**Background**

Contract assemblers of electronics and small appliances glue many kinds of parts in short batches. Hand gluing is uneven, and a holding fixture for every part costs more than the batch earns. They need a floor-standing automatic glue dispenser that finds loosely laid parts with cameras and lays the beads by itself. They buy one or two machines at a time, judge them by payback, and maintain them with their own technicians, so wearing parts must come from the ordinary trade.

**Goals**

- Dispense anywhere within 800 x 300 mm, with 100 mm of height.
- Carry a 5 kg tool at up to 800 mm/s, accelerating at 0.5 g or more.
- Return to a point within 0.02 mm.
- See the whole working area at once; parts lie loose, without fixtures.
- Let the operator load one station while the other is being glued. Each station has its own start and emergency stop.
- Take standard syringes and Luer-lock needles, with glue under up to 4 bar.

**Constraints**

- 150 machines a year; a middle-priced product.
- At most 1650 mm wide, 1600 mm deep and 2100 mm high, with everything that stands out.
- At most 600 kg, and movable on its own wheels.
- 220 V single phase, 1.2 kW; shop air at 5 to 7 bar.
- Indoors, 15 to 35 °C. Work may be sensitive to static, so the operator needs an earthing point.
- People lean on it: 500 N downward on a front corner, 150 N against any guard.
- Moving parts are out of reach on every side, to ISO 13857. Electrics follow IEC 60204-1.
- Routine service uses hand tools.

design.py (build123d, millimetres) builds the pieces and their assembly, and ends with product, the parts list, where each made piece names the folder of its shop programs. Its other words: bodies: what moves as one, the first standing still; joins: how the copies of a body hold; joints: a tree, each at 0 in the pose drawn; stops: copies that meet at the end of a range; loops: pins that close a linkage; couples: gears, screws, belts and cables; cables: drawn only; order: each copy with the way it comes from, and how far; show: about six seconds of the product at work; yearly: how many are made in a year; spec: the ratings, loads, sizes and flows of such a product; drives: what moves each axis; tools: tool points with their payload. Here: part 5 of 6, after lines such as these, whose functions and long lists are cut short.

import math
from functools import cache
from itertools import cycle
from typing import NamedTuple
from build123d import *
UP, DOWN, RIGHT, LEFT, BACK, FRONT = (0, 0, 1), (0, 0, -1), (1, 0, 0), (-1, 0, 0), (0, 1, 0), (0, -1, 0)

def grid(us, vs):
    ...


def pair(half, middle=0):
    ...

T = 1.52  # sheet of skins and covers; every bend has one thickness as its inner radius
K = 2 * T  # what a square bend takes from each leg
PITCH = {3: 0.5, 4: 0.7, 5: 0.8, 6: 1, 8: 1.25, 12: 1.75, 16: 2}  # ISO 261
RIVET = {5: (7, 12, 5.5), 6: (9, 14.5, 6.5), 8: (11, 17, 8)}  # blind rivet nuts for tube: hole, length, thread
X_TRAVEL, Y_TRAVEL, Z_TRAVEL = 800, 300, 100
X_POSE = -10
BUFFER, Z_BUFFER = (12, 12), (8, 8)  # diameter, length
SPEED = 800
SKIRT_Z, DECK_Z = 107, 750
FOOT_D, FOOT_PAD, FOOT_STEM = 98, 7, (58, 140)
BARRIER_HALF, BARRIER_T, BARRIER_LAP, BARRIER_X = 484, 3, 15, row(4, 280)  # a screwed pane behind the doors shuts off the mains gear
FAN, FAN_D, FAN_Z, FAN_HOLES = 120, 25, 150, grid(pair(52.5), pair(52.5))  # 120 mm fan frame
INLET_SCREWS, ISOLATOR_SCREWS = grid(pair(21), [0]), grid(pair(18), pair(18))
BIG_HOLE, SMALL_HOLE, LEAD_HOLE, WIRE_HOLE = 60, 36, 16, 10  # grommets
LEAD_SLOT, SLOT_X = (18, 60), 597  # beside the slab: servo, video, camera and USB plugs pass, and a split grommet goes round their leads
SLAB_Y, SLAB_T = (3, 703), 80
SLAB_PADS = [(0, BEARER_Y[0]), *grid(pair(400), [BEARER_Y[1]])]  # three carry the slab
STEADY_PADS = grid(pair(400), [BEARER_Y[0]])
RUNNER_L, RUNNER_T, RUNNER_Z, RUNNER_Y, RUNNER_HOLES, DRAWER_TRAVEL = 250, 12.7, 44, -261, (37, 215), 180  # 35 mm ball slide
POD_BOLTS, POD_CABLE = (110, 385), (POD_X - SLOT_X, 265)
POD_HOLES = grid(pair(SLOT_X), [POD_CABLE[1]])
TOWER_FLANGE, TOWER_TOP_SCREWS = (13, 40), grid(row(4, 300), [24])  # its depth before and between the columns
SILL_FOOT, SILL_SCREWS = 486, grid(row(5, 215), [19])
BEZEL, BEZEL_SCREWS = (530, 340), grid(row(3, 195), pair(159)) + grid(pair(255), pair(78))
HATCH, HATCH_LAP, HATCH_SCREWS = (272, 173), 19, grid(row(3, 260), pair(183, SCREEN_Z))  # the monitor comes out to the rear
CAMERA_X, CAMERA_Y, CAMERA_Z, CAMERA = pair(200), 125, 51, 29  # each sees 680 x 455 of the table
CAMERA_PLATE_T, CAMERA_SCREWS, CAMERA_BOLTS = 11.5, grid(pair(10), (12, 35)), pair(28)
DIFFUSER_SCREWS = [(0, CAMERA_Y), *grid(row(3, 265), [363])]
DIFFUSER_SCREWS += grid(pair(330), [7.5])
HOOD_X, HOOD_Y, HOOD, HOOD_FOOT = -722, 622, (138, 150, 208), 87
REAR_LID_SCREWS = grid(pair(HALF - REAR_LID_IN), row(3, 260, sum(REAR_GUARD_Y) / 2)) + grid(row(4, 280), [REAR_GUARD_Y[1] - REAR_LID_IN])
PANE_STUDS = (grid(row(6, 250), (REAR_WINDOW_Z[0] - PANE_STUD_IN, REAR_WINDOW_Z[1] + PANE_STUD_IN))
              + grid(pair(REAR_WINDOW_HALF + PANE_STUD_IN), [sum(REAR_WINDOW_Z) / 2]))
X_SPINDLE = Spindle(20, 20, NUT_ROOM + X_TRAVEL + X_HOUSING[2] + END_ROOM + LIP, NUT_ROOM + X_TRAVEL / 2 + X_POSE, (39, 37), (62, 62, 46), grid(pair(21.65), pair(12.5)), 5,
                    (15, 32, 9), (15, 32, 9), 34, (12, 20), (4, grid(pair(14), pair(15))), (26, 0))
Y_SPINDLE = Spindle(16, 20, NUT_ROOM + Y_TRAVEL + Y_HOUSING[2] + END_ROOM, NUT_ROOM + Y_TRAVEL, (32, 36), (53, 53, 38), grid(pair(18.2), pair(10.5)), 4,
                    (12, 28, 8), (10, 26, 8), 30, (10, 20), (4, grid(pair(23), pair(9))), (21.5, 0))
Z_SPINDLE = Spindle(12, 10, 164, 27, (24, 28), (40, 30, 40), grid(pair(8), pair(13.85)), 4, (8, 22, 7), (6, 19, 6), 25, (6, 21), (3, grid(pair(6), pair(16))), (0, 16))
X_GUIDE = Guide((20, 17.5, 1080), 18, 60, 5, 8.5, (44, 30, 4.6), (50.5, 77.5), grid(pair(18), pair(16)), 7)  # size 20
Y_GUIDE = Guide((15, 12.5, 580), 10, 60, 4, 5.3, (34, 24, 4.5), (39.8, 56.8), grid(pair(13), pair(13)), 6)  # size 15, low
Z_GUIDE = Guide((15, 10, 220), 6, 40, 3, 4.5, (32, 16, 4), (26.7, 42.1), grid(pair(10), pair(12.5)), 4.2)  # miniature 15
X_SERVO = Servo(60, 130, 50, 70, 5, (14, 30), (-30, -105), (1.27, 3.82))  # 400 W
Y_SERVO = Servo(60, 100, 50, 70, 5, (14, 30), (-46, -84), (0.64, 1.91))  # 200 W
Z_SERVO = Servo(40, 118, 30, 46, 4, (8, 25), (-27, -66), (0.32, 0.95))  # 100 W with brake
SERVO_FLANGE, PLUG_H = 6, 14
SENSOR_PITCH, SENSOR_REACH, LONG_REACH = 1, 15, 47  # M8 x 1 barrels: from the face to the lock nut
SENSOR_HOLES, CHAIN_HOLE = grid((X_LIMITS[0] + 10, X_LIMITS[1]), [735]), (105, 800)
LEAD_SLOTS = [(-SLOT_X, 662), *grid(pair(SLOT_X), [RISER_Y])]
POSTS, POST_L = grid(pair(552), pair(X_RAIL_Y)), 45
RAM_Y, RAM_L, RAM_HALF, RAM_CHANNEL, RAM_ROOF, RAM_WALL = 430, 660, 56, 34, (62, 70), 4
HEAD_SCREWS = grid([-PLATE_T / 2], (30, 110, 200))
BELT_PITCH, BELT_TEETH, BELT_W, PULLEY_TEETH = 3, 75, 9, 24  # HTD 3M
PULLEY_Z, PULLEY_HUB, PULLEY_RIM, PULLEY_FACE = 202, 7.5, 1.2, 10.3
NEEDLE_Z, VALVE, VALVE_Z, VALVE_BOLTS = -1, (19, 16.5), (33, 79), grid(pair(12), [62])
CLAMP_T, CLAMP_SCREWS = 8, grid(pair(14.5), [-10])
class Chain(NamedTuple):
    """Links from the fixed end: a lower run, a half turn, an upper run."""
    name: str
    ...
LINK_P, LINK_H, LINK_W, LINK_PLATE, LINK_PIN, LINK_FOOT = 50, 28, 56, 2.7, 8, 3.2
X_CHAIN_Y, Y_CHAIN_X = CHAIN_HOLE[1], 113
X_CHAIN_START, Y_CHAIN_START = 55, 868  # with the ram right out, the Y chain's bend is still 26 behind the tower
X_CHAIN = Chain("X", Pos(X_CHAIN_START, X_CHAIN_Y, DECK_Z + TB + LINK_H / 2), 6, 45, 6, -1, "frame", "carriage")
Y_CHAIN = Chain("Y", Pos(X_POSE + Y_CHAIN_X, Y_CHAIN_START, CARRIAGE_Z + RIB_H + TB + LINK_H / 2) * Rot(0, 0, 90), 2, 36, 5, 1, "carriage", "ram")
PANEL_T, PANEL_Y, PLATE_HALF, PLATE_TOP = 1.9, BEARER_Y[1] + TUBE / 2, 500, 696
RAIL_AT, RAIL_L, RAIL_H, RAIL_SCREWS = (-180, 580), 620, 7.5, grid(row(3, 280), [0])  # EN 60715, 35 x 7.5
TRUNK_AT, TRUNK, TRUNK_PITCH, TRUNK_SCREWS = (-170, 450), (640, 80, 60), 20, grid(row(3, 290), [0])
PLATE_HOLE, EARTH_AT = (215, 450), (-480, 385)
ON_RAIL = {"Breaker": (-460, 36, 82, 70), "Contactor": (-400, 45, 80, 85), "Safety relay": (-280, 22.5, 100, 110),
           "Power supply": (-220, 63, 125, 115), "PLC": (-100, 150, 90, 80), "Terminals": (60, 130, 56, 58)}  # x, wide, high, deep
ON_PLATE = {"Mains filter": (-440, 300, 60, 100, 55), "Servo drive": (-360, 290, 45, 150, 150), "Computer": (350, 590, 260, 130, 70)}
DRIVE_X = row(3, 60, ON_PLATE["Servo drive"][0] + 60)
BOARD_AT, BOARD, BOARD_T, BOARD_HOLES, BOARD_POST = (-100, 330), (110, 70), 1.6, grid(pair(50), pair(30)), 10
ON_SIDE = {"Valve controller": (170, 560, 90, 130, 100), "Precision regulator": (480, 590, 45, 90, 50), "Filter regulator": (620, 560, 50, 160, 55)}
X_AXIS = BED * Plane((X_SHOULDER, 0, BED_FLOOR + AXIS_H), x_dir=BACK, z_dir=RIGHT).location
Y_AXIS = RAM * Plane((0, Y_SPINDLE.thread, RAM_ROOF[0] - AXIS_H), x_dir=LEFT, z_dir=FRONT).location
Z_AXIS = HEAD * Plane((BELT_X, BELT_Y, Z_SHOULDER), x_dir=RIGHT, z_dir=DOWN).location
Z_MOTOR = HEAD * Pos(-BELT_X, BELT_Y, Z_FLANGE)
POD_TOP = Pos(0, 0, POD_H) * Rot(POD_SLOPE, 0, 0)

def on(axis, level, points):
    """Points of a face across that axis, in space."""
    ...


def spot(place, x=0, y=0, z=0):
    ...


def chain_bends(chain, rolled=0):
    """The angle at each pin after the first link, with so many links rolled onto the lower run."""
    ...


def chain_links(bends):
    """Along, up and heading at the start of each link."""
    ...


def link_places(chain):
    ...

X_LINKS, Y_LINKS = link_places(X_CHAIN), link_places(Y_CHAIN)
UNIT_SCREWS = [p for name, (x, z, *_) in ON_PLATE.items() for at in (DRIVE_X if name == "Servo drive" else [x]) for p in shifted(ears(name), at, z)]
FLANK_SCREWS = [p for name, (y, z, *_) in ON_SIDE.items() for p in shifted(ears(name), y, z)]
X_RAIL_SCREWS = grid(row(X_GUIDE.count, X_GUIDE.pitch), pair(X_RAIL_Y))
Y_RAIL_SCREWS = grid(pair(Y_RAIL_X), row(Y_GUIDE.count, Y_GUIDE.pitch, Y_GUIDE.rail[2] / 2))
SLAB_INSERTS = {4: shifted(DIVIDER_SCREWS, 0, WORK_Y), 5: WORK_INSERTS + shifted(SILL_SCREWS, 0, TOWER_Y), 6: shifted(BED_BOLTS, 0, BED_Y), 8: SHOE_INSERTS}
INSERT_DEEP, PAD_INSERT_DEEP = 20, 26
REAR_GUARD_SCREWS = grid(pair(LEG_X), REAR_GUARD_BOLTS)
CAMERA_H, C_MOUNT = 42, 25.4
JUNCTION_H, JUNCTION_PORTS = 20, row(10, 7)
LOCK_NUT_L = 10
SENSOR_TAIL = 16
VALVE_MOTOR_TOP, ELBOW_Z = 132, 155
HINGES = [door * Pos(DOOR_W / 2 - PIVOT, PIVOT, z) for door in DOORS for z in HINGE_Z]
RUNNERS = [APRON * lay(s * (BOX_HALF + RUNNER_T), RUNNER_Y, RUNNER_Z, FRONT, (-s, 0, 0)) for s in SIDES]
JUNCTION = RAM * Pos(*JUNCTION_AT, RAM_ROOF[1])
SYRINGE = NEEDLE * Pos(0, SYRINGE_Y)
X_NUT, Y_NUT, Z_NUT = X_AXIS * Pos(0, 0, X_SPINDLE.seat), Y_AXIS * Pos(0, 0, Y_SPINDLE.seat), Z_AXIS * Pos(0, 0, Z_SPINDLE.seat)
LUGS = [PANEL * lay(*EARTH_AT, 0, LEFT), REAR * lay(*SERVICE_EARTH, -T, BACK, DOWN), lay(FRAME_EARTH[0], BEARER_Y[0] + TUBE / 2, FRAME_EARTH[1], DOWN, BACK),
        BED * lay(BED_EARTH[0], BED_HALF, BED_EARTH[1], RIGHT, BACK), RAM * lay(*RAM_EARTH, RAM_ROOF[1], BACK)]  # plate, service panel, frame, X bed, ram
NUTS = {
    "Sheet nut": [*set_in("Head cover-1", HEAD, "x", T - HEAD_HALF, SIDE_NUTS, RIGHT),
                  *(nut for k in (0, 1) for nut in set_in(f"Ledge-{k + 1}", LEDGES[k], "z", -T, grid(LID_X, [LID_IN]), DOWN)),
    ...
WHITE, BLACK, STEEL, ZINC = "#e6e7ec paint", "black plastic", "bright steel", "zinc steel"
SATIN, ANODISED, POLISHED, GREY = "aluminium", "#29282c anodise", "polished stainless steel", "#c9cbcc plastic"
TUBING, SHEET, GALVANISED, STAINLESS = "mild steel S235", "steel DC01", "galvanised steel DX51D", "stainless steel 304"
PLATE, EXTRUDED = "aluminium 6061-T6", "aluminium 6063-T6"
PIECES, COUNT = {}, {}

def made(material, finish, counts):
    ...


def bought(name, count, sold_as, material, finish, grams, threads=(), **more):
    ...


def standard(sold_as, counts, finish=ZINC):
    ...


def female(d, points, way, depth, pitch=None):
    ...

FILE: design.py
def male(d, start, end, pitch=None):
    return [{"male": True, "d": d, "pitch": pitch or PITCH[d], "from": [0, 0, start], "to": [0, 0, end]}]


def each(*names):
    return [f"{name}-{k + 1}" for name in names for k in range(COUNT[name])]


def some(name, *numbers):
    return [f"{name}-{k}" for k in numbers]


ORIGIN = [(0, 0, 0)]
made(TUBING, WHITE, {"Front leg": 2, "Rear leg": 2, "Corner pad": 2, "Sill rail": 1, "Side rail": 2, "Top side rail": 2, "Apron rail": 1, "Rear rail": 2, "Cross rail": 2, "Bearer": 2, "Foot plate": 4})
made(SHEET, WHITE, {"Cabinet floor": 1, "Deck": 1, "Front skin": 1, "Side skin": 1, "Control skin": 1, "Door": 2, "Catch bracket": 2, "Fan panel": 2, "Service panel": 1,
                    "Apron tray": 1, "Apron band": 1, "Ledge": 2, "Drawer cheek": 2, "Drawer": 1, "Drawer front": 1, "Pod frame": 2, "Pod cheek": 3, "Port cheek": 1,
                    "Tower front": 1, "Tower back": 1, "Monitor hatch": 1, "Sill": 1, "Bezel": 1, "Motor hood": 1, "Canopy tray": 1, "Canopy band": 1, "Canopy roof": 1,
                    "Drip tray": 1, "Ram cover": 1, "Head cover": 1})
made(SHEET, ZINC, {"X retainer": 1, "Y retainer": 1, "Z retainer": 1, "X flag": 1, "Y flag": 1, "X chain tray": 1, "X chain arm": 1, "Y chain tray": 1, "Y chain arm": 1,
                   "Belt guard": 1})
made(GALVANISED, ZINC, {"Electrical plate": 1})
made(STAINLESS, POLISHED, {"Apron top": 1, "Left pod plate": 1, "Right pod plate": 1})
made("free-cutting steel 11SMnPb30", "blackened steel", {"Slab pad": 3})
made(EXTRUDED, SATIN, {"Column": 2, "Canopy arm": 2, "Camera beam": 1, "X bed": 1, "X cover": 1, "Y ram": 1})
made(PLATE, ANODISED, {"Work plate": 2})
made(PLATE, SATIN, {"Divider": 1, "Column shoe": 2, "Panel stay": 2, "Camera plate": 2, "Motor mount": 2, "X fixed support": 1, "X tail support": 1, "X nut housing": 1,
                    "X carriage": 1, "Saddle": 1, "Y fixed support": 1, "Y nut housing": 1, "Z base": 1, "Z fixed support": 1, "Z tail support": 1, "Z nut housing": 1,
                    "Z motor mount": 1, "Z sensor block": 1, "Z slider": 1, "Tool plate": 1, "Syringe clamp": 1})
made("acrylic", "#f2f3f5 plastic", {"Diffuser": 1})
made("acrylic", "#2a2c31 plastic", {"Smoked pane": 1})
made("acrylic", "clear", {"Mains barrier": 1})
made("FR4", "green plastic", {"Interface board": 1})
made("aluminium 5052-H32", WHITE, {"Rear guard": 1, "Rear guard lid": 1})
made("PC", "clear", {"Rear guard pane": 1})

# Every screw of the three axes, and both set screws, go in with medium threadlocker.
standard("ISO7380 M3x6", {"Hatch screw": len(HATCH_SCREWS), "Guard screw": 2})
standard("ISO7380 M3x6", {"Board screw": 4, "Apron screw": 12, "Pod screw": 8, "Roof screw": 12, "X flag screw": 2, "Y flag screw": 2, "Ram cover screw": 4, "Head cover screw": 2 * len(HEAD_SCREWS)})
standard("ISO7380 M3x8", {"Inlet screw": 2, "Diffuser screw": len(DIFFUSER_SCREWS)})
standard("ISO7380 M4x6", {"Rail screw": 6, "Runner screw": 4, "Drawer screw": 4, "X chain screw": 4, "Y chain screw": 4})
standard("ISO7380 M4x8", {"Unit screw": len(UNIT_SCREWS), "X cover screw": 4, "Control screw": len(FLANK_SCREWS), "Tower top screw": len(TOWER_TOP_SCREWS), "Rear lid screw": len(REAR_LID_SCREWS)})
standard("ISO7380 M4x10", {"Junction screw": 2, "Y tray screw": 2, "Barrier screw": 2 * len(BARRIER_X)})
standard("ISO7380 M4x10", {"Bezel screw": len(BEZEL_SCREWS), "Tower screw": 2}, "blackened steel")
standard("ISO7380 M4x16", {"Isolator screw": 4})
standard("ISO7380 M4x20", {"Fan screw": 8})
standard("ISO7380 M5x10", {"Earth screw": 2})
standard("ISO7380 M5x12", {"Sill screw": len(SILL_SCREWS), "Back screw": 6, "Lamp screw": 4, "Canopy screw": 4})
standard("ISO7380 M5x16", {"Diffuser bolt": 4, "Rear screw": 12, "Plate top screw": 4, "Plate foot screw": 4, "Pod bolt": 4, "Hood screw": 2, "X tray screw": 2, "Frame earth screw": 1,
                           "Rear guard screw": len(REAR_GUARD_SCREWS)})
standard("ISO10642 M5x16", {"Work plate screw": 8}, "blackened steel")
standard("ISO10642 M4x16", {"Divider screw": 2}, "blackened steel")
for size, counts in {"M3x8": {"Z retainer screw": 4}, "M3x12": {"Camera screw": 8, "Z rail screw": Z_GUIDE.count}, "M3x14": {"Clamp screw": 2}, "M3x18": {"Solenoid screw": 2},
                     "M3x22": {"Port screw": 2, "Side screw": 4}, "M3x40": {"Z block screw": 8}, "M4x8": {"Catch screw": 4}, "M4x10": {"X retainer screw": 4, "Y retainer screw": 4},
                     "M4x12": {"Y block screw": 16}, "M4x14": {"Z motor screw": 4}, "M4x16": {"Y rail screw": len(Y_RAIL_SCREWS), "Tool plate screw": 4, "Drip tray screw": 2},
                     "M4x18": {"Y nut screw": 4, "Z nut screw": 4}, "M4x25": {"Z mount screw": 2}, "M4x35": {"Z housing screw": 2}, "M4x40": {"Valve screw": 2},
                     "M4x55": {"Z support screw": 6}, "M5x12": {"X arm screw": 2, "Y arm screw": 2, "X block screw": 16},
                     "M5x16": {"X motor screw": 4, "Y motor screw": 4, "X housing screw": 4}, "M5x18": {"Y housing screw": 4},
                     "M5x20": {"Camera bolt": 4, "X rail screw": len(X_RAIL_SCREWS), "X nut screw": 4}, "M5x35": {"Stay screw": 2},
                     "M6x12": {"Drip tray bolt": 2}, "M6x16": {"X mount screw": 2}, "M6x20": {"Y support screw": 4, "Apron bolt": 4}, "M6x25": {"X bed bolt": 8, "Z base bolt": 4},
                     "M6x45": {"Saddle bolt": 4}, "M6x55": {"X support screw": 4}, "M8x20": {"Castor bolt": 16}, "M8x30": {"Column screw": 4, "Leg bolt": 4},
                     "M8x35": {"Shoe bolt": 8}, "M8x60": {"Beam bolt": 4}, "M8x100": {"Arm bolt": 4}, "M12x30": {"Slab bolt": 5}}.items():
    standard(f"ISO4762 {size}", counts, STEEL)
standard("ISO4026 M4x4", {"Motor pulley screw": 1}, "blackened steel")
standard("ISO4026 M4x5", {"Screw pulley screw": 1}, "blackened steel")
standard("ISO2338 5x20", {"Dowel": 2, "Nose dowel": 2}, STEEL)
standard("ISO2338 3x10", {"Valve dowel": 2}, STEEL)
standard("ISO7089 M4", {"Z mount washer": 2, "Pane washer": len(PANE_STUDS)})
standard("STUD M4x12", {"Pane stud": len(PANE_STUDS)})
standard("ISO10511 M4", {"Pane lock nut": len(PANE_STUDS)})
standard("STUD M5x12", {"Earth stud": 2, "Apron pin": 2})
standard("ISO4032 M5", {"Earth nut": 2})
standard("ISO4035 M16", {"Jam nut": 4})
CLINCH_NUTS, RIVET_NUTS = {"Sheet nut": 3, "Plate nut": 4}, {"Rivet nut": 5, "Apron nut": 6, "Leg nut": 8}
for name, d in CLINCH_NUTS.items():
    standard(f"CLINCH M{d}", {name: len(NUTS[name])})
for name, d in RIVET_NUTS.items():
    bought(name, len(NUTS[name]), f"blind rivet nut M{d}, reduced head, sheet 0.5-3, steel", "steel", ZINC, {5: 1.6, 6: 3.2, 8: 5.3}[d], female(d, [(0, 0, -RIVET[d][1])], UP, RIVET[d][2]))
for name in ("Arm washer", "Beam washer"):
    bought(name, 4, "large washer ISO7093 M8, 24 x 2", "steel", ZINC, 6.2)

bought("Foot", 4, "levelling foot 98, M16 x 110, 15 kN", "steel", "chrome", 620, male(16, *FOOT_STEM))
bought("Foot pad", 4, "levelling foot 98, M16 x 110, 15 kN", "rubber", "#e8501c plastic", 60)
bought("Castor fork", 4, "low swivel castor 63 x 44, 250 kg", "steel", "black paint", 620)
bought("Castor wheel", 4, "low swivel castor 63 x 44, 250 kg", "PA6", BLACK, 150)
bought("Hinge hook", 4, "frame half of a concealed weld-on hinge with loose pin, 90 degrees", "steel", WHITE, 35)
bought("Hinge leaf", 4, "door half of a concealed weld-on hinge with loose pin, 90 degrees", "steel", WHITE, 17)
bought("Hinge pin", 4, "headed hinge pin 4 x 31, knurled neck", STAINLESS, STEEL, 3.6)
bought("Pull shell", 3, "snap-in recessed pull 107 x 43", "aluminium", SATIN, 30)
bought("Pull end", 6, "snap-in recessed pull 107 x 43", "PA6", BLACK, 4)
bought("Door catch", 4, "pot magnet 16 x 20, M4, 15 N", "steel", ZINC, 28, female(4, ORIGIN, UP, 9))
bought("Fan", 2, "fan 120 x 25, 24 V 4 W, with tapped corners", "PBT-GF30", BLACK, 180, female(4, on("z", 0, FAN_HOLES), DOWN, FAN_D))
bought("Fan filter", 2, "filter guard 120 with mat", "ABS", BLACK, 45)
bought("Mains inlet", 1, "mains inlet IEC 60320 C20, 250 V 16 A", "PA6", BLACK, 20)

bought("Isolator", 1, "main switch, two poles, 250 V 20 A, lockable", "PA6", GREY, 140, female(4, on("z", 0, ISOLATOR_SCREWS), DOWN, 12))
bought("Isolator handle", 1, "main switch, two poles, 250 V 20 A, lockable", "PA6", "#c8201c plastic", 40)
bought("Air inlet", 1, "bulkhead push-in union for 6 tube, M16 x 1", "brass", "nickel", 35, male(16, 0, -14, 1))
bought("Air inlet nut", 1, "panel nut M16 x 1", "brass", "nickel", 4, female(16, ORIGIN, UP, 4, 1))
for name, count, hole, sheet in (("Chain grommet", 1, BIG_HOLE, T), ("Plate grommet", 1, BIG_HOLE, PANEL_T), ("Grommet", 3, SMALL_HOLE, T),
                                 ("Gauge grommet", 1, LEAD_HOLE, T), ("Canopy grommet", 2, SMALL_HOLE, T), ("Wire grommet", 1, WIRE_HOLE, T)):
    bought(name, count, f"rubber grommet {hole} for {sheet:.1f} sheet", "rubber", "black rubber", round(hole / 9, 1))
for name, count, sheet in (("Lead grommet", len(LEAD_SLOTS), T), ("Pod grommet", len(POD_HOLES), K)):
    bought(name, count, f"split oblong rubber grommet {LEAD_SLOT[0]} x {LEAD_SLOT[1]} for {sheet:.1f} sheet", "rubber", "black rubber", 5)
bought("DIN rail", 1, "mounting rail EN 60715, 35 x 7.5 x 620", "steel", ZINC, 210)
bought("Trunking", 1, "slotted trunking 80 x 60 with lid, 640 long", "PVC", GREY, 230)
bought("Trunking lid", 1, "slotted trunking 80 x 60 with lid, 640 long", "PVC", GREY, 120)
bought("Earth lug", len(LUGS), "serrated ring terminal M5 for the earth wire", "copper", "tin", 2)
bought("Breaker", 1, "circuit breaker with residual-current trip, two poles, 230 V C10 30 mA", "PA6", GREY, 220)
bought("Contactor", 2, "contactor 230 V 12 A, coil 24 V 3 W, mirror contact", "PA6", GREY, 480)
bought("Safety relay", 1, "safety relay, two channels, 24 V 3 W, manual reset, instant and delayed contacts 6 A", "PA6", "#e8c020 plastic", 190)
bought("Power supply", 1, "DIN rail power supply 230 V to 24 V 10 A 240 W", "aluminium", SATIN, 1000)
bought("PLC", 1, "PLC 24 V 12 W, 24 inputs, one analogue input, 16 outputs, three pulse axes, Ethernet", "ABS", "#3a3d42 plastic", 550)
bought("Terminals", 1, "terminal blocks, 24 ways in two tiers, with earth blocks and fuses", "PA6", GREY, 420)
bought("Mains filter", 1, "mains filter 250 V 10 A", "steel", ZINC, 450)
bought("Servo drive", 3, "AC servo drive 230 V, to 400 W, 2.8 A rated, 10 A peak, with limit inputs", "aluminium", "#3a3d42 plastic", 850)
bought("Valve controller", 1, "panel-mount screw valve controller 24 V 20 W", "aluminium", "#3a3d42 plastic", 700)
bought("Computer", 1, "fanless vision computer 24 V 60 W, two PoE camera ports", "aluminium", ANODISED, 2800)
bought("Filter regulator", 1, "air filter regulator G1/4 with lockable shut-off, gauge and drain, 10 bar", "aluminium", SATIN, 520)
bought("Precision regulator", 1, "precision air regulator G1/8 with gauge, 0.1 to 4 bar", "aluminium", SATIN, 220)
bought("Board post", 4, "hexagon standoff M3 x 10, male and female", "brass", "nickel", 2, male(3, 0, -6) + female(3, [(0, 0, BOARD_POST)], DOWN, 6))
bought("Cover post", 4, "hexagon standoff M4 x 45, male and female", "steel", ZINC, 15, male(4, 0, -8) + female(4, [(0, 0, POST_L)], DOWN, 8))
bought("Steady pad", 2, "anti-vibration ring 50 x 13.5 x 7", "rubber", "black rubber", 15)
bought("Granite slab", 1, "granite surface plate 1164 x 700 x 80, grade 0, with inserts", "granite", "#33353d stone", 180000,
       [thread for d, places in SLAB_INSERTS.items() for thread in female(d, on("z", 0, places), DOWN, INSERT_DEEP)]
       + female(12, on("z", -SLAB_T, SLAB_PADS + STEADY_PADS), UP, PAD_INSERT_DEEP))
bought("Earth socket", 1, "4 mm earth socket for a wrist strap, 1 megohm, M8 x 0.75", "brass", "#3c9a58 plastic", 8, male(8, 0, -12, 0.75))
bought("Earth socket nut", 1, "panel nut M8 x 0.75", "brass", "nickel", 1, female(8, ORIGIN, UP, 3, 0.75))
bought("Runner", 2, "ball slide 35 x 250, opens 180, with hold-in detent", "steel", ZINC, 150, female(4, [(-x, 0, 0) for x in RUNNER_HOLES], UP, 3.2))
bought("Runner tongue", 2, "ball slide 35 x 250, opens 180, with hold-in detent", "steel", ZINC, 85, female(4, [(-x, 0, RUNNER_T) for x in RUNNER_HOLES], DOWN, 4))
bought("Keyboard", 1, "wireless keyboard with its own cell", "ABS", BLACK, 420)
bought("Mouse", 1, "wireless mouse with its own cell", "ABS", BLACK, 80)
bought("Push button", 6, "push button 22 mm, 24 V 2 A", STAINLESS, STEEL, 38, male(22, 0, -14, 1))
bought("Selector", 1, "selector switch 22 mm, two positions, 24 V 2 A", "PA6", BLACK, 35, male(22, 0, -14, 1))
bought("Stop body", 2, "emergency stop button 22 mm, two break contacts, 24 V 3 A", "PA6", "#e8b820 plastic", 35, male(22, 0, -14, 1))
bought("Stop head", 2, "emergency stop button 22 mm, two break contacts, 24 V 3 A", "PA6", "#c8201c plastic", 12)
bought("Button nut", 9, "panel nut M22 x 1", "brass", "nickel", 4, female(22, ORIGIN, UP, 3, 1))
bought("Service port", 1, "surface-mount USB socket, 5 V", "ABS", BLACK, 30)
for name, count in {"Stay nut": 2, "Back nut": 6, "Camera nut": 4, "Lamp nut": 4, "Diffuser nut": 4, "Canopy nut": 4}.items():
    bought(name, count, "slot nut 8, M5, with spring ball", "steel", ZINC, 11, female(5, [(0, 0, 1.2)], DOWN, 7.6))
bought("Monitor", 1, "panel-mount monitor 21.5 inch, 24 V 25 W", "steel", BLACK, 4200, female(4, on("z", 0, BEZEL_SCREWS), DOWN, 9))
bought("Screen", 1, "panel-mount monitor 21.5 inch, 24 V 25 W", "glass", "#c3d9ee plastic", 480)
bought("Camera", 2, "vision camera 20 megapixel, one-inch sensor, C-mount, PoE 48 V 3 W", "aluminium", ANODISED, 75,
       female(3, on("y", CAMERA / 2, CAMERA_SCREWS), FRONT, 5) + female(C_MOUNT, [(0, 0, -8)], UP, 7, 0.794))
bought("Lens", 2, "C-mount lens 16 mm f/2.8", "aluminium", ANODISED, 110, male(C_MOUNT, -8, -4, 0.794))
bought("Lamp", 2, "LED bar light 1080 x 120, 24 V 24 W", "aluminium", SATIN, 1700)

AXES = {"X": (X_SPINDLE, X_GUIDE, X_SERVO), "Y": (Y_SPINDLE, Y_GUIDE, Y_SERVO), "Z": (Z_SPINDLE, Z_GUIDE, Z_SERVO)}
for a, rails, blocks, guide_size, thrust, tail, motor, grams in (
        ("X", 2, 4, "20", "7002", "6002", "400 W", (2385, 300, 2350, 380, 1120, 180)),
        ("Y", 2, 4, "15 low", "7001", "6000", "200 W", (725, 150, 695, 220, 750, 145)),
        ("Z", 1, 2, "miniature 15", "708", "626", "100 W with brake 24 V 7 W", (233, 59, 160, 110, 590, 52))):
    spindle, guide, servo = AXES[a]
    sold_as = f"profile rail and carriages {guide_size}, {guide.rail[2]} long"
    bought(f"{a} rail", rails, sold_as, "bearing steel", "ground steel", grams[0])
    bought(f"{a} block", blocks, sold_as, "bearing steel", "ground steel", grams[1], female(guide.screw, on("z", guide.block[1], guide.holes), DOWN, guide.deep))
    sold_as = f"ball screw and nut {spindle.d} x {spindle.lead}, thread {spindle.thread} long, ground, preloaded"
    bought(f"{a} ball screw", 1, sold_as, "bearing steel", STEEL, grams[2], male(spindle.fixed[0], -spindle.journal, 1 - 2 * spindle.fixed[2], 1))
    bought(f"{a} ball nut", 1, sold_as, "bearing steel", "grey steel", grams[3])
    sold_as = f"AC servo motor 230 V {motor}, {servo.side} flange, 17 bit encoder"
    bought(f"{a} motor", 1, sold_as, "aluminium", "black paint", grams[4])
    bought(f"{a} motor shaft", 1, sold_as, "steel", STEEL, grams[5])
    for name, share in (("inner", 0.3), ("outer", 0.7)):
        bought(f"{a} thrust {name}", 2, f"angular contact ball bearing {thrust}, sealed, matched", "bearing steel", STEEL, round(share * spindle.fixed[1] ** 3 / 1000))
        bought(f"{a} tail {name}", 1, f"deep groove ball bearing {tail} 2RS", "bearing steel", STEEL, round(share * spindle.loose[1] ** 3 / 1000))
    bought(f"{a} lock nut", 1, f"self-locking bearing lock nut M{spindle.fixed[0]} x 1", "steel", "blackened steel", spindle.fixed[0], female(spindle.fixed[0], ORIGIN, DOWN, LOCK_NUT_L, 1))
    bought(f"{a} circlip", 1, f"circlip DIN 471, {spindle.loose[0]}", "spring steel", "blackened steel", round(spindle.loose[0] ** 2 / 330, 1), flexible=True)
    reach = LONG_REACH if a == "X" else SENSOR_REACH
    bought(f"{a} sensor", 3, f"inductive sensor M8 x 1, {reach + SENSOR_TAIL} long, 24 V, senses any metal at 3 mm, with its lock nut", STAINLESS, STEEL, 15, male(8, 0, -reach, SENSOR_PITCH))
for name, (d, length) in {"X buffer": BUFFER, "Y buffer": BUFFER, "Z buffer": Z_BUFFER, "Z foot buffer": BUFFER}.items():
    bought(name, 2, f"polyurethane buffer {d} x {length} on an M4 stud", "steel", "#d8a030 plastic", round(d ** 2 * length / 1100 + 0.5, 1), male(4, 0, -5))  # only the stud is steel
for a, chain, links in (("X", X_CHAIN, X_LINKS), ("Y", Y_CHAIN, Y_LINKS)):
    bought(f"{a} coupling", 1, f"disc coupling 39 x 34, clamp hubs 14 and {AXES[a][0].stub[0]}", "aluminium", SATIN, 80)
    size = f"24 x 45, pitch {LINK_P}, {chain.step} degrees"
    bought(f"{a} chain link", len(links) - 2, f"cable chain link {size}", "PA6-GF30", BLACK, 22)
    bought(f"{a} chain foot", 1, f"cable chain end with pins and tie comb {size}", "PA6-GF30", BLACK, 14)
    bought(f"{a} chain head", 1, f"cable chain end with eyes and tie comb {size}", "PA6-GF30", BLACK, 14)
for name, bore in (("Motor pulley", Z_SERVO.shaft[0]), ("Screw pulley", Z_SPINDLE.stub[0])):
    bought(name, 1, f"timing pulley HTD 3M, {PULLEY_TEETH} teeth, 9 mm belt, bore {bore}", "aluminium", SATIN, 15, female(4, [(0, -8, PULLEY_HUB / 2)], BACK, 8 - bore / 2))
bought("Z belt", 1, "timing belt round-tooth 3 mm, 9 wide, endless, 225 long, 75 teeth", "rubber", "black rubber", 4.4, flexible=True)
bought("Junction box", 1, "sensor junction box, nine ports and a trunk plug, 24 V 4 A", "PBT-GF30", BLACK, 70)
bought("Height gauge", 1, "laser height sensor 24 V 1 W", "aluminium", "#d9dadc paint", 45)
bought("Air throttle", 1, "one-way air throttle with needle and lock nut, 4 mm plug-in stem, for 4 tube", "PBT-GF30", "#e6dfc4 plastic", 25)
bought("Air solenoid", 1, "3/2 solenoid air valve 24 V 2.5 W, vents when off", "aluminium", "#d9dadc paint", 50)
bought("Screw valve", 1, "auger dispensing valve with geared motor, 24 V 6 W", "aluminium", ANODISED, 260, female(3, on("z", VALVE_Z[1], CLAMP_SCREWS), DOWN, 8))
bought("Needle", 1, "Luer-lock dispensing needle, 18 gauge", STAINLESS, STEEL, 1)
bought("Thumb screw", 1, "nylon thumb screw M4 x 8", "PA6", BLACK, 1, male(4, 0, 8))
bought("Syringe", 1, "dispensing syringe 20 ml with piston", "PP", "#eceeee plastic", 40)
bought("Piston", 1, "dispensing syringe 20 ml with piston", "HDPE", "white plastic", 2)
bought("Syringe adapter", 1, "twist-lock syringe air cap 20 ml with O-ring, M5 port", "acetal (POM)", "#1f9a78 plastic", 14, female(5, [(-5, 0, ELBOW_Z)], RIGHT, 5))
bought("Air elbow", 1, "swivel push-in elbow M5 for 4 tube", "brass", "nickel", 6, male(5, 0, -3.5))


# ================================================================ what moves as one, and what holds it together
def of(a, *names):
    return each(*[f"{a} {name}" for name in names])


def rotor(a):
    return of(a, "ball screw", "thrust inner", "tail inner", "lock nut", "circlip")


def nut_side(a):
    return of(a, "block", "ball nut", "nut housing", "nut screw", "block screw", "housing screw")


def screw_side(a):
    return of(a, "rail", "rail screw", "fixed support", "thrust outer", "tail outer", "retainer", "retainer screw", "buffer", "support screw", "motor", "motor screw", "sensor")


def pull(k):
    return [f"Pull shell-{k}", *some("Pull end", 2 * k - 1, 2 * k)]


def nuts_in(*pieces):
    """Each nut's copy, piece and place."""
    return [(copy, *where) for name in NUTS for copy, where in zip(each(name), NUTS[name]) if where[0] in pieces]


def link_bodies(chain, links):
    return [chain.fixed, *[f"{chain.name} link {k}" for k in range(1, len(links) - 1)], chain.moving]


CHAINS = ((X_CHAIN, X_LINKS), (Y_CHAIN, Y_LINKS))
BODIES = {
    "frame": ["Front leg-1"],
    "X screw": rotor("X") + of("X", "coupling", "motor shaft"),
    "carriage": nut_side("X") + nut_side("Y") + of("X", "carriage", "flag", "flag screw", "chain arm", "arm screw", "chain head") + some("X chain screw", 3, 4)
    + each("Dowel", "Saddle", "Saddle bolt") + of("Y", "flag", "flag screw", "chain tray", "tray screw", "chain foot") + some("Y chain screw", 1, 2),
    "Y screw": rotor("Y") + of("Y", "coupling", "motor shaft"),
    "ram": screw_side("Y") + screw_side("Z") + ["Motor mount-2", "Grommet-3"] + of("Y", "ram", "chain arm", "arm screw", "chain head") + some("Y chain screw", 3, 4)
    + of("Z", "base", "base bolt", "tail support", "foot buffer", "sensor block", "motor mount", "mount screw", "mount washer", "belt") + each("Belt guard", "Guard screw")
    + each("Junction box", "Junction screw", "Ram cover", "Ram cover screw", "Head cover", "Head cover screw")
    + each("Drip tray", "Drip tray screw", "Drip tray bolt", "Nose dowel")
    + ["Gauge grommet-1", "Earth lug-5", "Earth screw-2"] + [copy for copy, *_ in nuts_in("Head cover-1", "Drip tray-1")] + each("Height gauge", "Air throttle", "Side screw", "Air solenoid", "Solenoid screw"),
    "Z screw": rotor("Z") + each("Screw pulley", "Screw pulley screw"),
    "Z rotor": each("Z motor shaft", "Motor pulley", "Motor pulley screw"),
    "slide": nut_side("Z") + each("Z slider", "Tool plate", "Tool plate screw", "Valve dowel", "Screw valve", "Valve screw", "Needle", "Syringe clamp", "Clamp screw", "Thumb screw",
                                  "Syringe", "Piston", "Syringe adapter", "Air elbow"),
    "left door": ["Door-1", *some("Hinge leaf", 1, 2), *some("Hinge pin", 1, 2), *pull(1)],
    "right door": ["Door-2", *some("Hinge leaf", 3, 4), *some("Hinge pin", 3, 4), *pull(2)],
    "drawer": each("Drawer", "Drawer front", "Runner tongue", "Drawer screw", "Keyboard", "Mouse") + pull(3),
    **{body: [copy] for chain, links in CHAINS for body, copy in zip(link_bodies(chain, links)[1:], of(chain.name, "chain link"))},
}


def joined(how, firsts, seconds):
    return [[a, b, how] for a in firsts for b in seconds]


def paired(how, firsts, seconds):
    return [[a, b, how] for a, b in zip(firsts, seconds)]


JOINS = [  # tubes and foot plates are MAG welded; sheet and hinge halves are stitched by TIG and ground flush, all before coating
    *joined("weld", each("Front leg"), each("Sill rail", "Apron rail", "Front skin")), *joined("weld", each("Rear leg"), each("Rear rail")),
    *[join for k in (1, 2) for join in joined("weld", [f"Front leg-{k}", f"Rear leg-{k}"], [f"Side rail-{k}", f"Top side rail-{k}"])],
    *joined("weld", each("Side rail"), ["Cross rail-1", "Cabinet floor-1"]), *joined("weld", each("Top side rail"), ["Cross rail-2", *each("Bearer", "Deck")]),
    *paired("weld", each("Foot plate"), each("Front leg") + some("Rear leg", 2, 1)), *[join for rail in ("Side rail", "Top side rail") for join in paired("weld", each("Side skin", "Control skin"), each(rail))],
    *paired("weld", each("Catch bracket"), each("Cabinet floor", "Apron rail")), *joined("weld", each("Hinge hook"), each("Front skin")), *paired("weld", each("Hinge leaf"), some("Door", 1, 1, 2, 2)),
    *joined("weld", each("Apron tray"), each("Apron band", "Drawer cheek")), *paired("weld", each("Ledge"), each("Apron band", "Canopy band")),
    *joined("weld", each("Corner pad"), each("Apron tray", "Apron band")), ["Canopy tray-1", "Canopy band-1", "weld"],
    ["Drawer front-1", "Drawer-1", "weld"], *paired("weld", each("Pod cheek", "Port cheek"), some("Pod frame", 1, 1, 2, 2)),
    *paired("snap", each("Pull end"), [*some("Door", 1, 1, 2, 2), *some("Drawer front", 1, 1)]),
    *joined("snap", each("Breaker", "Contactor", "Safety relay", "Power supply", "PLC", "Terminals"), each("DIN rail")),
    *paired("snap", each("Chain grommet", "Plate grommet", "Grommet"), ["Deck-1", "Electrical plate-1", "Deck-1", "Deck-1", "Ram cover-1"]),
    *joined("snap", each("Lead grommet", "Pod grommet"), each("Deck")), *joined("snap", each("Canopy grommet"), each("Canopy tray")),
    *paired("snap", each("Wire grommet", "Gauge grommet"), each("Front skin", "Head cover")),
    *[[copy, piece, "press"] for name in CLINCH_NUTS for copy, (piece, _) in zip(each(name), NUTS[name])],
    *[[copy, piece, "crimp"] for name in RIVET_NUTS for copy, (piece, _) in zip(each(name), NUTS[name])],  # set with a rivet tool
    *paired("press", each("Earth stud"), each("Electrical plate", "Service panel")), *joined("press", each("Dowel"), each("X carriage")),
    *joined("press", each("Nose dowel"), each("Y ram")), *joined("press", each("Valve dowel"), each("Tool plate")), *joined("press", each("Apron pin"), each("Apron tray")),
    *paired("press", each("Hinge pin"), each("Hinge leaf")), *joined("press", each("Pane stud"), each("Rear guard")),
    *joined("rests", each("Keyboard", "Mouse"), each("Drawer")), ["Smoked pane-1", "Diffuser-1", "glue"],
    ["Screen-1", "Monitor-1", "glue"],  # the monitor's own glass, on its maker's foam tape
    *[join for a in AXES for join in joined("press", of(a, "thrust inner", "tail inner"), of(a, "ball screw")) + joined("snap", of(a, "circlip"), of(a, "ball screw"))],
    *[join for a in "XY" for join in joined("clamp", of(a, "coupling"), of(a, "ball screw", "motor shaft"))],
    *joined("press", each("Needle", "Syringe"), each("Screw valve")),  # Luer tapers, drawn tight by their lock threads
    ["Syringe adapter-1", "Syringe-1", "press"],  # its O-ring grips the bore, and its hooks carry the pressure
    ["Air throttle-1", "Air solenoid-1", "press"],  # a push-in fitting's collet and seal
]


# ================================================================ joints and drives
def heading(place, x=0, y=0, z=0):
    return [round(b - a, 4) for a, b in zip(place.position, (place * Pos(x, y, z)).position)]


def joint(name, kind, fixed, moves, place, axis, **more):
    return {"name": name, "type": kind, "on": fixed, "moves": moves, "at": spot(place), "axis": axis, **more}


def chain_pins(chain, links):
    """A hinge at every pin but the last, which closes the loop."""
    bodies = link_bodies(chain, links)
    return [joint(f"{chain.name} pin {k + 1}", "hinge", bodies[k], bodies[k + 1], links[k + 1], heading(chain.start, y=1), limp=True, range=[-bend, chain.step - bend])
            for k, bend in enumerate(chain_bends(chain)[:-1])]


DOOR_SWING, EFFICIENCY = 90, 0.9
JOINTS = [
    joint("X", "slide", "frame", "carriage", X_NUT, RIGHT, range=list(pair(X_TRAVEL / 2, -X_POSE))),
    joint("Y", "slide", "carriage", "ram", Y_NUT, FRONT, range=[0, Y_TRAVEL]),
    joint("Z", "slide", "ram", "slide", Z_NUT, UP, range=[-Z_TRAVEL, 0]),
    joint("X screw", "hinge", "frame", "X screw", X_AXIS, RIGHT),
    joint("Y screw", "hinge", "ram", "Y screw", Y_AXIS, FRONT),
    joint("Z screw", "hinge", "ram", "Z screw", Z_AXIS, DOWN),
    joint("Z rotor", "hinge", "ram", "Z rotor", Z_MOTOR, DOWN),
    # Open, the doors swing freely; shut, their magnets hold them
    joint("left door", "hinge", "frame", "left door", HINGES[0], DOWN, range=[0, DOOR_SWING], holds_by="hand"),
    joint("right door", "hinge", "frame", "right door", HINGES[2], UP, range=[0, DOOR_SWING], holds_by="hand"),
    joint("drawer", "slide", "frame", "drawer", RUNNERS[0], FRONT, range=[0, DRAWER_TRAVEL], holds_by=["Runner-1", "Runner tongue-1"]),
    *[pin for chain, links in CHAINS for pin in chain_pins(chain, links)],
]
LOOPS = [{"between": link_bodies(chain, links)[-2:], "at": spot(links[-1]), "axis": heading(chain.start, y=1)} for chain, links in CHAINS]
STOPS_MET = [stop for k, door in enumerate(("left door", "right door")) for stop in (
    {"joint": door, "at": 0, "between": [f"Door-{k + 1}", f"Door catch-{k + 1}"]},
    {"joint": door, "at": DOOR_SWING, "between": [f"Door-{k + 1}", f"Hinge hook-{2 * k + 1}"]})]
COUPLES = [
    *[{"follows": f"{a} screw", "drive": a, "ratio": hand * 360 / AXES[a][0].lead, "between": of(a, "ball screw", "ball nut"), "unit": True} for a, hand in zip(AXES, (-1, 1, 1))],
    {"follows": "Z rotor", "drive": "Z screw", "between": each("Screw pulley", "Motor pulley"), "belt": "Z belt-1"},
]


def thrust_of(a, k):
    """Newtons from the motor's rated (0) or peak (1) torque."""
    return int(2000 * math.pi * EFFICIENCY * AXES[a][2].torque[k] / AXES[a][0].lead)


DRIVES = [{"joint": a, "by": of(a, "motor", "motor shaft"), "rated": thrust_of(a, 0), "peak": thrust_of(a, 1), "speed": SPEED, "brake": a == "Z"} for a in AXES]


# ================================================================ order of assembly
def put(copies, way=None, travel=70, **more):
    """Names stand for all their copies."""
    copies = [c for name in ([copies] if isinstance(copies, str) else copies) for c in (each(name) if name in COUNT else [name])]
    return {"put": copies, **({"from": way, "travel": travel} if way else {}), **more}


def unit_of(name, way, travel, *steps):
    """Built on the bench, then put in as one."""
    return [{"group": name, "steps": list(steps)}, put(f"@{name}", way, travel)]


def halves(name, ways=(LEFT, RIGHT), travel=70):
    """The first half of the copies from one side, the rest from the other."""
    copies = each(name)
    return [put(copies[:len(copies) // 2], ways[0], travel), put(copies[len(copies) // 2:], ways[1], travel)]


def fit_nuts(*pieces):
    """One step for each side that they come from."""
    sides = {}
    for copy, _, place in nuts_in(*pieces):
        sides.setdefault(tuple(heading(place, z=1)), []).append(copy)
    return [put(copies, way, 20) for way, copies in sides.items()]


def with_nuts(piece, way, travel=70):
    return unit_of(f"{piece} with its nuts", way, travel, put(piece), *fit_nuts(piece))


def against(way):
    return tuple(-v for v in way)


END_BUFFERS = {"X": each("X buffer"), "Y": each("Y buffer"), "Z": ("Z buffer", "Z foot buffer")}  # at the fixed end, at the floating end


def screw_steps(a, tail):
    """A ball screw with its nut housing and bearings; tail is the way to its floating end."""
    drive = against(tail)
    return [
        put(of(a, "ball screw", "ball nut")), put(f"{a} nut housing", tail, AXES[a][0].thread), put(f"{a} nut screw", drive, 20),
        *unit_of(f"{a} fixed end", drive, 70, put(f"{a} fixed support"), *[put([f"{a} thrust inner-{k}", f"{a} thrust outer-{k}"], drive) for k in (1, 2)],
                 put(f"{a} retainer", drive), put(f"{a} retainer screw", drive), put(END_BUFFERS[a][0], tail)),
        put(f"{a} lock nut", drive), put(of(a, "tail inner", "tail outer"), tail), put(f"{a} circlip", tail),
    ]


def tail_steps(a, tail):
    return unit_of(f"{a} floating end", tail, 40, put(f"{a} tail support"), put(END_BUFFERS[a][1], against(tail)))


def motor_steps(a, mount, drive):
    return [put(f"{a} coupling", drive), *unit_of(f"{a} servo", drive, 50, put(mount), put(of(a, "motor", "motor shaft"), drive), put(f"{a} motor screw", drive, 130))]


def chain_steps(a):
    """The links' cheeks snap over each other's pins, round the cables; listed as opened."""
    return [put(f"{a} chain foot", UP, 20), put(some(f"{a} chain screw", 1, 2), UP, 30), put(f"{a} chain head", UP, 20), put(some(f"{a} chain screw", 3, 4), UP, 30),
            *[put(link, in_place="opened") for link in of(a, "chain link")]]


CABINET_STEPS = [
    put(["Front leg", "Rear leg"]), put("Sill rail", FRONT), *halves("Side rail"), put("Rear rail-1", BACK), *with_nuts("Cross rail-1", DOWN), put("Cabinet floor", UP, 620),
    put("Apron rail", FRONT), *halves("Top side rail"), put("Rear rail-2", BACK), put(["Cross rail-2", "Bearer"], UP, 90), put("Foot plate", DOWN),
    *fit_nuts("Cross rail-2", *each("Front leg", "Apron rail", "Top side rail", "Rear rail", "Bearer")),
    *with_nuts("Catch bracket-1", FRONT), *with_nuts("Catch bracket-2", FRONT), put("Front skin", FRONT), put("Side skin", LEFT), *with_nuts("Control skin-1", RIGHT), put("Deck", UP),
    put("Hinge hook", BACK),  # the welded cabinet is coated here
    put("Earth lug-3", BACK), put("Frame earth screw", BACK), *unit_of("feet", DOWN, 70, put(["Foot", "Foot pad"]), put("Jam nut", UP)),
    put(["Castor fork", "Castor wheel"], DOWN), put("Castor bolt", DOWN, 25), put("Door catch", FRONT), put("Catch screw", BACK),
    put(["Chain grommet", "Lead grommet", *some("Grommet", 1, 2)], UP), put(["Slab pad", "Steady pad"], UP), put("Granite slab", UP, 100), put("Slab bolt", DOWN, 90),
    *unit_of("electrics", BACK, 600, put("Electrical plate"), *fit_nuts("Electrical plate-1"), put("Earth stud-1", BACK),
             put(["DIN rail", "Trunking", "Earth lug-1", "Plate grommet", "Board post"], FRONT), put(["Rail screw", "Earth nut-1"], FRONT),
             put(["Breaker", "Contactor", "Safety relay", "Power supply", "PLC", "Terminals", *ON_PLATE, "Interface board"], FRONT),
             put(["Unit screw", "Board screw"], FRONT), put("Trunking lid", FRONT)),
    put([*ON_SIDE, "Air inlet"], RIGHT, 120), put("Control screw", RIGHT), put("Air inlet nut", LEFT, 30),
    put("Plate top screw", BACK), put("Plate foot screw", UP), put("Sill", UP), put("Sill screw", UP),
]
X_STEPS = [
    *unit_of("X axis", UP, 120, put("X bed"), put("X rail", UP), put("X rail screw", UP), put("X block", RIGHT, 700),
             *unit_of("X drive", UP, 80, *screw_steps("X", RIGHT), *tail_steps("X", RIGHT), put("X flag", BACK), put("X flag screw", BACK), *motor_steps("X", "Motor mount-1", LEFT)),
             put("X support screw", UP), put("X mount screw", DOWN), put(["X sensor", "Earth lug-4"], BACK), put("Earth screw-1", BACK)),
    put("X bed bolt", UP), put("X carriage", UP), put(["X block screw", "X housing screw", "Dowel", "Cover post"], UP), put("X cover", UP), put("X cover screw", UP),
    put("X chain tray", UP), put("X tray screw", UP), put("X chain arm", BACK), put("X arm screw", BACK, 20), *chain_steps("X"),
]
Y_STEPS = [
    *unit_of("Y axis", UP, 120, put("Y ram"), put("Y rail", DOWN), put("Y rail screw", DOWN), put("Y block", FRONT, 240),
             *unit_of("Y drive", DOWN, 100, *screw_steps("Y", FRONT), put("Y flag", UP), put("Y flag screw", UP), *motor_steps("Y", "Motor mount-2", BACK)),
             put(["Y support screw", "Y sensor", "Junction box", "Earth lug-5"], UP), put(["Junction screw", "Earth screw-2"], UP),
             put("Nose dowel", FRONT), *unit_of("nose", FRONT, 40, put("Z base"), put("Y buffer-2", BACK)), put("Z base bolt", FRONT),
             put("Saddle", DOWN), put(["Y block screw", "Y housing screw"], DOWN),
             *with_nuts("Drip tray-1", DOWN, 100), put("Drip tray screw", FRONT), put("Drip tray bolt", BACK)),
    put("Saddle bolt", UP, 120), put("Y chain tray", RIGHT), put("Y tray screw", RIGHT), put("Y chain arm", RIGHT), put("Y arm screw", RIGHT),
    put("Ram cover", UP, 120), put("Grommet-3", UP), *halves("Ram cover screw"), *chain_steps("Y"),
]
Z_STEPS = [
    put("Z rail", FRONT), put("Z rail screw", FRONT), put("Z block", UP, 140),
    *unit_of("Z drive", FRONT, 70, *screw_steps("Z", DOWN), *tail_steps("Z", DOWN)),
    *unit_of("Z sensors", FRONT, 70, put("Z sensor block"), put("Z sensor", LEFT)), put("Z support screw", FRONT),
    put("Z slider", FRONT), put("Z block screw", FRONT), put("Z housing screw", LEFT),
    *unit_of("Z servo", FRONT, 70, put("Z motor mount"), put(of("Z", "motor", "motor shaft"), DOWN), put("Z motor screw", DOWN, 120)),
    put("Z mount washer", BACK), put("Z mount screw", BACK), put("Belt guard", UP, 40), put("Guard screw", FRONT),
    put(["Motor pulley", "Screw pulley"], UP), put(["Motor pulley screw", "Screw pulley screw"], FRONT),
    put("Z belt", in_place="wound"),  # rolled over the flanges with the motor slid in, then tensioned
    put("Tool plate", FRONT), put(["Tool plate screw", "Valve dowel"], FRONT), *with_nuts("Head cover-1", FRONT, 100), *halves("Head cover screw"), put(["Gauge grommet", "Height gauge"], LEFT),
    *unit_of("air valves", LEFT, 70, put("Air solenoid"), put("Air throttle", DOWN, 20)), put(["Side screw", "Solenoid screw"], LEFT),
]
TOWER_STEPS = [
    *unit_of("columns", UP, 70, put("Column"), put("Column shoe", DOWN), put("Column screw", DOWN), put("Stay nut", UP, 760), put("Back nut", UP, 700)),
    put("Shoe bolt", UP), *halves("Panel stay"), *halves("Stay screw"), *with_nuts("Tower back-1", UP, 900), put("Back screw", BACK),
    *with_nuts("Tower front-1", FRONT, 500), put("Tower screw", FRONT),
    *unit_of("canopy shell", UP, 70, put("Canopy tray"), *fit_nuts("Canopy tray-1"), put("Canopy band", UP, 200), *with_nuts("Ledge-2", UP)), put("Tower top screw", UP, 220),
    *unit_of("camera frame", UP, 260, put("Camera beam"), put("Camera nut", RIGHT, 800), *halves("Canopy arm"), *halves("Beam washer"), *halves("Beam bolt"),
             put(["Lamp nut", "Diffuser nut", "Canopy nut"], FRONT, 580),
             *unit_of("cameras", FRONT, 70, put("Camera plate"), put("Camera", FRONT), put("Camera screw", BACK), put("Lens", DOWN)), put("Camera bolt", FRONT),
             put("Lamp", UP), put("Lamp screw", UP)),
    put("Arm washer", UP, 220), put(["Arm bolt", "Canopy grommet"], UP, 220), put("Canopy screw", DOWN),
    *unit_of("ceiling", DOWN, 70, put("Diffuser"), put("Smoked pane", UP)), put(["Diffuser bolt", "Diffuser screw"], DOWN),
    put("Canopy roof", UP), put("Roof screw", UP), put("Motor hood", LEFT, 160), put("Hood screw", UP),
    put(["Monitor", "Screen"], BACK, 130), put("Bezel", FRONT), put("Bezel screw", FRONT), put("Monitor hatch", BACK), put("Hatch screw", BACK),
]
FRONT_STEPS = [
    *unit_of("left pod", FRONT, 70, put("Pod frame-1"), *fit_nuts("Pod frame-1"), put("Pod cheek-1", LEFT), put("Pod cheek-2", RIGHT)),
    *unit_of("right pod", FRONT, 70, put("Pod frame-2"), *fit_nuts("Pod frame-2"), put("Pod cheek-3", LEFT), *with_nuts("Port cheek-1", RIGHT),
             put("Service port", RIGHT), put("Port screw", RIGHT)), put(["Pod bolt", "Pod grommet"], UP, 100),
    *unit_of("buttons", heading(POD_TOP, z=1), 70, put(["Left pod plate", "Right pod plate"]), put(["Push button", "Selector", "Stop body", "Stop head"], heading(POD_TOP, z=1)),
             put("Button nut", heading(POD_TOP, z=-1))), put("Pod screw", heading(POD_TOP, z=1)),
    *unit_of("apron", FRONT, 70, put("Apron tray"), *fit_nuts("Apron tray-1"), put(["Apron pin", "Corner pad"], FRONT), put("Drawer cheek", UP, 20), put("Apron band", FRONT, 280), *with_nuts("Ledge-1", UP),
             put(["Runner-1", "Runner tongue-1"], RIGHT), put(["Runner-2", "Runner tongue-2"], LEFT), *halves("Runner screw", travel=20)),
    put("Apron bolt", FRONT, 290), put("Leg bolt", path=[[0, -60, 0], [0, 0, 120]]), put("Wire grommet-1", path=[[0, -60, 0], [0, 0, 120]]),

    *unit_of("drawer", FRONT, 270, put("Drawer"), put("Drawer front", FRONT), put(pull(3), FRONT)),
    *[put(some("Drawer screw", k, k + 1), path=[[inward, 0, 0], [0, 0, 120]]) for k, inward in ((1, 20), (3, -20))], put(["Keyboard", "Mouse"], UP, 100),
    *unit_of("apron lid", UP, 70, put("Apron top"), put("Earth socket", UP), put("Earth socket nut", DOWN)), put("Apron screw", UP),
    put("Mains barrier", FRONT), put("Barrier screw", FRONT),
    *unit_of("doors", FRONT, 70, put("Door"), put("Hinge leaf", BACK), put(pull(1), FRONT), put(pull(2), FRONT)), put("Hinge pin", UP, 35),  # each door is welded and coated by itself
    *unit_of("fan panels", BACK, 70, put("Fan panel"), put("Fan", FRONT), put("Fan filter", BACK), put("Fan screw", BACK)),
    *unit_of("services", BACK, 70, put("Service panel"), *fit_nuts("Service panel-1"), put("Earth stud-2", BACK), put("Earth lug-2", FRONT), put("Earth nut-2", FRONT),
             put("Mains inlet", BACK), put("Isolator", FRONT), put("Isolator handle", BACK),
             put(["Inlet screw", "Isolator screw"], BACK)), put("Rear screw", BACK),
    {"group": "glazed guard", "steps": [put("Rear guard"), *fit_nuts("Rear guard-1"), put("Pane stud", FRONT, 20),
                                        put("Rear guard pane", BACK), put("Pane washer", BACK), put("Pane lock nut", BACK)]},
    put("@glazed guard", path=[[0, 0, HOOD[2] + 12], [0, 650, 0]]),  # in from the rear, then down over the motor hood
    put("Rear guard screw", UP), put("Rear guard lid", UP), put("Rear lid screw", UP),
    put("Work plate", UP), put("Divider", UP), put(["Work plate screw", "Divider screw"], UP),
    *unit_of("valve", FRONT, 70, put("Screw valve"), put("Syringe clamp", UP), put("Clamp screw", UP)), put("Valve screw", FRONT),
    *unit_of("glue", UP, 70, put(["Syringe", "Piston"]), put("Syringe adapter", UP, 30, turn={"at": spot(SYRINGE), "axis": UP, "angle": 90}), put("Air elbow", LEFT, 20)),
    put("Thumb screw", LEFT), put("Needle", DOWN, 20),
]


def chain_pose(chain, travel):
    """The axis and the chain's pins, near that travel."""
    rolled = chain.rolls * travel / (2 * LINK_P)
    whole, drawn = math.floor(rolled), chain_bends(chain)
    bends = [a + (b - a) * (rolled - whole) for a, b in zip(chain_bends(chain, whole), chain_bends(chain, whole + 1))]
    rising, end = chain.lower + whole - 1 + round(180 / chain.step), chain_links(drawn)[-1]
    for _ in range(6):  # the pin that is rolling in keeps the moving end at its height
        links = chain_links(bends)
        bends[rising] += math.degrees((links[-1][1] - end[1]) / (links[-1][0] - links[rising + 1][0]))
    return {chain.name: round(chain.rolls * (end[0] - chain_links(bends)[-1][0]), 4),
            **{f"{chain.name} pin {k + 1}": round(a - b, 4) for k, (a, b) in enumerate(zip(bends[:-1], drawn))}}


def glide(*corners, speed=250):
    moves = []
    for (x0, y0), (x1, y1) in zip(corners, corners[1:]):
        count = round(max(abs(x1 - x0), abs(y1 - y0)) / (LINK_P / 8))
        moves += [{"move": {**chain_pose(X_CHAIN, x0 + (x1 - x0) * k / count), **chain_pose(Y_CHAIN, y0 + (y1 - y0) * k / count)},
                   "seconds": round(math.hypot(x1 - x0, y1 - y0) / count / speed, 4), "steady": True} for k in range(1, count + 1)]
    return moves


def bead(*corners):
    return [{"move": {"Z": 4 - Z_TRAVEL}, "seconds": 0.35}, *glide(*corners, corners[0]), {"move": {"Z": 0}, "seconds": 0.35}]


SHOW = [*glide((0, 0), (-150, 150), speed=500), *bead((-150, 150), (-150, 250), (-250, 250), (-250, 150)),
        *glide((-150, 150), (200, 150), speed=500), *bead((200, 150), (250, 200), (200, 250), (150, 200)), *glide((200, 150), (50, 0), (0, 0), speed=500)]


# ================================================================ wiring
def bent(body, d, corners):
    """Straights through corners, joined by bends of a little over three diameters' radius."""
    points = [Vector(*c) for c in corners]
    ways = [(b - a).normalized() for a, b in zip(points, points[1:])]
    marks = [(points[0], ways[0])]
    for corner, before, after in zip(points[1:], ways, ways[1:]):
        back = 3.1 * d * math.tan(math.radians(before.get_angle(after)) / 2)
        marks += [(corner - before * back, before), (corner + after * back, after)]
    return [[body, [round(v, 2) for v in p], [round(v, 3) for v in way]] for p, way in [*marks, (points[-1], ways[-1])]]


def cable(d, *stretches, finish="black rubber", layer=0):
    """Each stretch is a body and its corners, or a chain and a lane in it; layer is outward from the chain's middle."""
    through = []
    for first, second in stretches:
        if isinstance(first, Chain):
            links = link_places(first)
            through += [[body, spot(link, LINK_P / 2, second, layer), heading(link, 1)] for body, link in zip(link_bodies(first, links), links)]
        else:
            through += bent(first, d, second)
    return {"d": d, "finish": finish, "through": through}


def before_plate(x, z, out):
    return (x, PANEL_Y - out, z)


DRIVE_PLUGS = {"mains": (-12.5, 5), "motor": (-12.5, -45), "control": (5, 22), "limits": (5, 4), "encoder": (5, -38)}  # across and up from a drive's middle
TRUNK_LANES = cycle(grid((-16, -8, 0, 8, 16), (28, 36, 44, 50)))  # height from the trunking's middle, distance from the plate


def branch(end, z, out):
    """From a lane of the trunking, through the slot at x, to a unit's terminals."""
    unit, x = end
    start = before_plate(x, z, out)
    if unit in ON_RAIL:
        return [start, before_plate(x, RAIL_AT[1] - ON_RAIL[unit][2] / 2, out)]
    if unit in DRIVE_PLUGS:
        _, middle, _, high, deep = ON_PLATE["Servo drive"]
        across, up = DRIVE_PLUGS[unit]
        plug, over, far = min(DRIVE_X, key=lambda at: abs(at - x)) + across, middle + high / 2 + 20, deep + (52 if up < 0 else 36)
        return [start, before_plate(x, over, out), before_plate(plug, over, far), before_plate(plug, middle + up, far), before_plate(plug, middle + up, deep + 12)]
    if unit == "Board":
        return [start, before_plate(x, BOARD_AT[1] + BOARD[1] / 2 - 2, out)]
    _, middle, _, high, _ = ON_PLATE[unit]
    return [start, before_plate(x, middle + (high if middle < z else -high) / 2, out)]


def link(d, first, second):
    """Between two units of the electrical plate."""
    up, out = next(TRUNK_LANES)
    out = BOARD_POST + 7 if "Board" in (first[0], second[0]) else out
    return cable(d, ("frame", branch(first, TRUNK_AT[1] + up, out)[::-1] + branch(second, TRUNK_AT[1] + up, out)))


def to_rear(end, y):
    """From a unit through the plate's grommet, back to y."""
    up, out = next(TRUNK_LANES)
    x, z = PLATE_HOLE[0] + 1.2 * (out - 39), PLATE_HOLE[1] + up
    out = BOARD_POST + 7 if end[0] == "Board" else out
    return branch(end, z, out)[::-1] + [before_plate(x, z, out), (x, y, z)]


def to_side(end, x, out):
    """From a unit out of the trunking's end, as far as x."""
    z = TRUNK_AT[1] + next(TRUNK_LANES)[0] / 4 + (26 if x > 0 else 0)
    return branch(end, z, out)[::-1] + [before_plate(x, z, out)]


def rear_line(d, end, *corners, **more):
    return cable(d, ("frame", to_rear(end, corners[0][1]) + list(corners)), **more)


def chain_line(d, lane, start, *corners, layer=0, **more):
    """From the plate through the X chain, back under the Y chain's tray and up into that chain, and round into the ram's cover."""
    low, y = spot(X_LINKS[0], z=layer)[2], X_CHAIN_Y - lane
    x, (head, _, upper), (_, tail, top) = X_POSE + Y_CHAIN_X + lane, spot(X_LINKS[-1], LINK_P, z=layer), spot(Y_LINKS[-1], LINK_P, z=layer)
    foot, behind = spot(Y_LINKS[0], z=layer)[2], Y_CHAIN_START + 30 - layer
    return cable(d, ("frame", start + [(CHAIN_HOLE[0], y, DECK_Z - 150), (CHAIN_HOLE[0], y, low), (X_CHAIN_START, y, low)]), (X_CHAIN, -lane),
                 ("carriage", [(head, y, upper), (x, y, upper), (x, behind, foot - 50 + 2 * layer), (x, behind, foot), (x, Y_CHAIN_START, foot)]), (Y_CHAIN, -lane),
                 ("ram", [(x, tail, top), (x, turn_y(lane), top), *corners]), layer=layer, **more)


def turn_y(lane):
    return RAM_Y + RAM_L - 28 + lane


def servo_plug(place, servo, k):
    return spot(place, 0, servo.side / 2 + PLUG_H, servo.plugs[k])


def junction(k, rise):
    """Up from a port of the junction box."""
    return [spot(JUNCTION, 0, JUNCTION_PORTS[k], JUNCTION_H + up) for up in (0, rise)]


def from_drive(plug, k, lane):
    return to_rear((plug, DRIVE_X[k] + (20 if plug == "encoder" else 0)), X_CHAIN_Y - lane)


def pod_line(end, button, deep, k):
    """From the back of a button down through the deck."""
    x, y, z = spot(button, 0, 0, -deep)
    hole, low = math.copysign(SLOT_X, x), DECK_Z + 14
    down = (hole, POD_CABLE[1] + (-18, -12, -6, 6, 12)[k])
    inside = to_side(end, down[0], 14 + 4 * (k % 2))
    return cable(3, ("frame", inside + [(*down, inside[-1][2]), (*down, low), (x, y, low), (x, y, z)]))
